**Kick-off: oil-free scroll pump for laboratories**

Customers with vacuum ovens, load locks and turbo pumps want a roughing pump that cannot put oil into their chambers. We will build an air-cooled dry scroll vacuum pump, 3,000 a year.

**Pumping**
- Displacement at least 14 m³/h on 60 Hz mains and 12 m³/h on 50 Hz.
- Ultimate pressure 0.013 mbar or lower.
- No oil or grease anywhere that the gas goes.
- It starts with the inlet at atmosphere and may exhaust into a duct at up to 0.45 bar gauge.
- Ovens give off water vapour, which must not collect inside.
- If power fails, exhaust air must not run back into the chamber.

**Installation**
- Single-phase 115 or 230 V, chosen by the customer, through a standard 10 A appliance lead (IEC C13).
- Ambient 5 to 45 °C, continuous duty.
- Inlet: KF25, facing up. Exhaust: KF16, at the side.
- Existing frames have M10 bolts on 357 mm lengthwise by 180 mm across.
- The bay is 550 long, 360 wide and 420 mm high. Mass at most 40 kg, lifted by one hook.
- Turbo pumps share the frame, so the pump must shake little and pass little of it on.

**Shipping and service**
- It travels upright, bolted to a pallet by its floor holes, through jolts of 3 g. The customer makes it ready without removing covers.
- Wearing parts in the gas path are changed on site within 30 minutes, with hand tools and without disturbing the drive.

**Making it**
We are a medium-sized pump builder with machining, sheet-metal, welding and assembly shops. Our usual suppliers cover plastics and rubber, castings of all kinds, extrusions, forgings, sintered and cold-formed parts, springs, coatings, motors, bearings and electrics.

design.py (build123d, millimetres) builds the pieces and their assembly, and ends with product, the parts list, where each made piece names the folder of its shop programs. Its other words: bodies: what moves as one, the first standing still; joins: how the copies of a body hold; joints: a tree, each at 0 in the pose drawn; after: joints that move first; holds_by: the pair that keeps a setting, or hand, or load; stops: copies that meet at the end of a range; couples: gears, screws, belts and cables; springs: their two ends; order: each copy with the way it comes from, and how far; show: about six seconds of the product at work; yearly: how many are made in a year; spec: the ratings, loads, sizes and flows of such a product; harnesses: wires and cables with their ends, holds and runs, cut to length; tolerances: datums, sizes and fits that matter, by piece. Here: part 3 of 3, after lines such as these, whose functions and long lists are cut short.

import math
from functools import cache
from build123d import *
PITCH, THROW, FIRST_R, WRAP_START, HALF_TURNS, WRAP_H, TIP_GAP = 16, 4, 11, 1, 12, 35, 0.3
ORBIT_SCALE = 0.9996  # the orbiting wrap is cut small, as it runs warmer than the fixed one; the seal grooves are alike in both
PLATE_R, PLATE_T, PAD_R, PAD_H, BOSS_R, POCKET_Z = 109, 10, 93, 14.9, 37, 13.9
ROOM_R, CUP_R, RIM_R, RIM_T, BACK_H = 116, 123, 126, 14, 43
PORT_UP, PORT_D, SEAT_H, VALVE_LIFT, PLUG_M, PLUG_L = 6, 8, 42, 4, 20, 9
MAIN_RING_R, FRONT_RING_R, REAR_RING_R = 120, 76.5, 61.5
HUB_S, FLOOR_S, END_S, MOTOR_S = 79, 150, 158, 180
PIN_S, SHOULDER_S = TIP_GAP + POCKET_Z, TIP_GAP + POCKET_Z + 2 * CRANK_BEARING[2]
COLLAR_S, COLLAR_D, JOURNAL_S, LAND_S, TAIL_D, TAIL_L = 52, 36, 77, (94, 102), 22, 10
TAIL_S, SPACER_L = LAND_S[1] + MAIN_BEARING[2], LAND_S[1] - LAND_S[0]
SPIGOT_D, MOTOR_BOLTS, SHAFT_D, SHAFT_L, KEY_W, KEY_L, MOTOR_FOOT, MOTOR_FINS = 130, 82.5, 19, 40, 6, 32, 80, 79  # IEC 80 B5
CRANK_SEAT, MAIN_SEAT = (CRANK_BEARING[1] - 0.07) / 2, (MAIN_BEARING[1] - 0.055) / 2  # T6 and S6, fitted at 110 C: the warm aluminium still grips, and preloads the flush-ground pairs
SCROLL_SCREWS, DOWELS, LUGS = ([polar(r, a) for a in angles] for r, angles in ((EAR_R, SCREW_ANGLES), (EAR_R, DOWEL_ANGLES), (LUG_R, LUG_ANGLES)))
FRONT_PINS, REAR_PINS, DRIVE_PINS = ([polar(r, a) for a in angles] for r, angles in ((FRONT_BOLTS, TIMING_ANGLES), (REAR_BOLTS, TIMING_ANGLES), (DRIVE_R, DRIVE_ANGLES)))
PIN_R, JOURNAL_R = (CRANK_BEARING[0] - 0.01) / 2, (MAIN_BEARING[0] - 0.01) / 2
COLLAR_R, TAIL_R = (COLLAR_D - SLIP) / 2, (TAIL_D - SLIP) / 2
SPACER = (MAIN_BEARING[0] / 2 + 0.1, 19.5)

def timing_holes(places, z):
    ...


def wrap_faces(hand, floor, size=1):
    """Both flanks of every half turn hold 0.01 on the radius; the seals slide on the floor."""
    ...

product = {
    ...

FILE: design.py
    "tolerances": {
        "Frame": {"general": "ISO 2768-mK", "datums": [(RIM_R - 2, 0, 0), (MAIN_SEAT, 0, HUB_S + 8)],
                  "features": [*({"at": (MAIN_SEAT, 0, s), "size": "JS6", "position": 0.025, "ra": 0.8} for s in (HUB_S + 8, TAIL_S - 8)), {"at": (SPIGOT_D / 2, 0, MOTOR_S - 2), "size": "H7", "position": 0.03},
                               *({"at": (*p, 5), "size": "H6", "position": 0.03} for p in DOWELS), *timing_holes(REAR_PINS, FLOOR_S + 4)]},
        "Orbiting scroll": {"general": "ISO 2768-fH", "datums": [(50, 0, PAD_H), (CRANK_SEAT, 0, POCKET_Z + 10), (*FRONT_PINS[0], PAD_H - 4)],
                            "features": [{"at": (CRANK_SEAT, 0, POCKET_Z + 10), "size": "JS6", "ra": 0.8}, *timing_holes(FRONT_PINS, PAD_H - 4), *wrap_faces(-1, 0, ORBIT_SCALE)]},
        "Fixed scroll": {"general": "ISO 2768-fH", "datums": [(RIM_R - 2, 0, 0), *((*p, -5) for p in DOWELS)],
                         "features": [*({"at": (*p, -5), "size": "H6", "position": 0.03} for p in DOWELS), *wrap_faces(1, -WRAP_H), {"at": (0, PORT_UP - 5, -SEAT_H), "place": 0.1, "ra": 0.8}]},
        "Crankshaft": {"general": "ISO 2768-fH", "datums": [(COLLAR_R - 1.5, 0, JOURNAL_S), (JOURNAL_R, 0, LAND_S[0])],  # the pin's position is the throw
                       "features": [{"at": (JOURNAL_R, 0, LAND_S[0]), "size": "js5", "ra": 0.4}, {"at": (PIN_R, THROW, PIN_S + 15), "size": "js5", "position": 0.01, "ra": 0.4}]},
        "Bearing spacer": {"general": "ISO 2768-fH", "datums": [(SPACER[1] - 1, 0, 0)], "features": [{"at": (SPACER[1] - 1, 0, SPACER_L), "place": 0.005}]},
        **{name: {"general": "ISO 2768-mK", "datums": [(0, -r, 0)], "features": timing_holes(pins, 3)} for name, r, pins in (("Front flange", FRONT_RING_R, FRONT_PINS), ("Rear flange", REAR_RING_R, REAR_PINS))}},
    "show": [{"move": {"switch": 18}, "seconds": 0.6}, {"move": {"crank": 360, "fan": 720, "valve": VALVE_LIFT}, "seconds": 1, "steady": True},
             {"move": {"crank": 1440, "fan": 2880}, "seconds": 3, "steady": True}, {"move": {"switch": 0, "crank": 1800, "fan": 3600, "valve": 0}, "seconds": 1.4}],
}
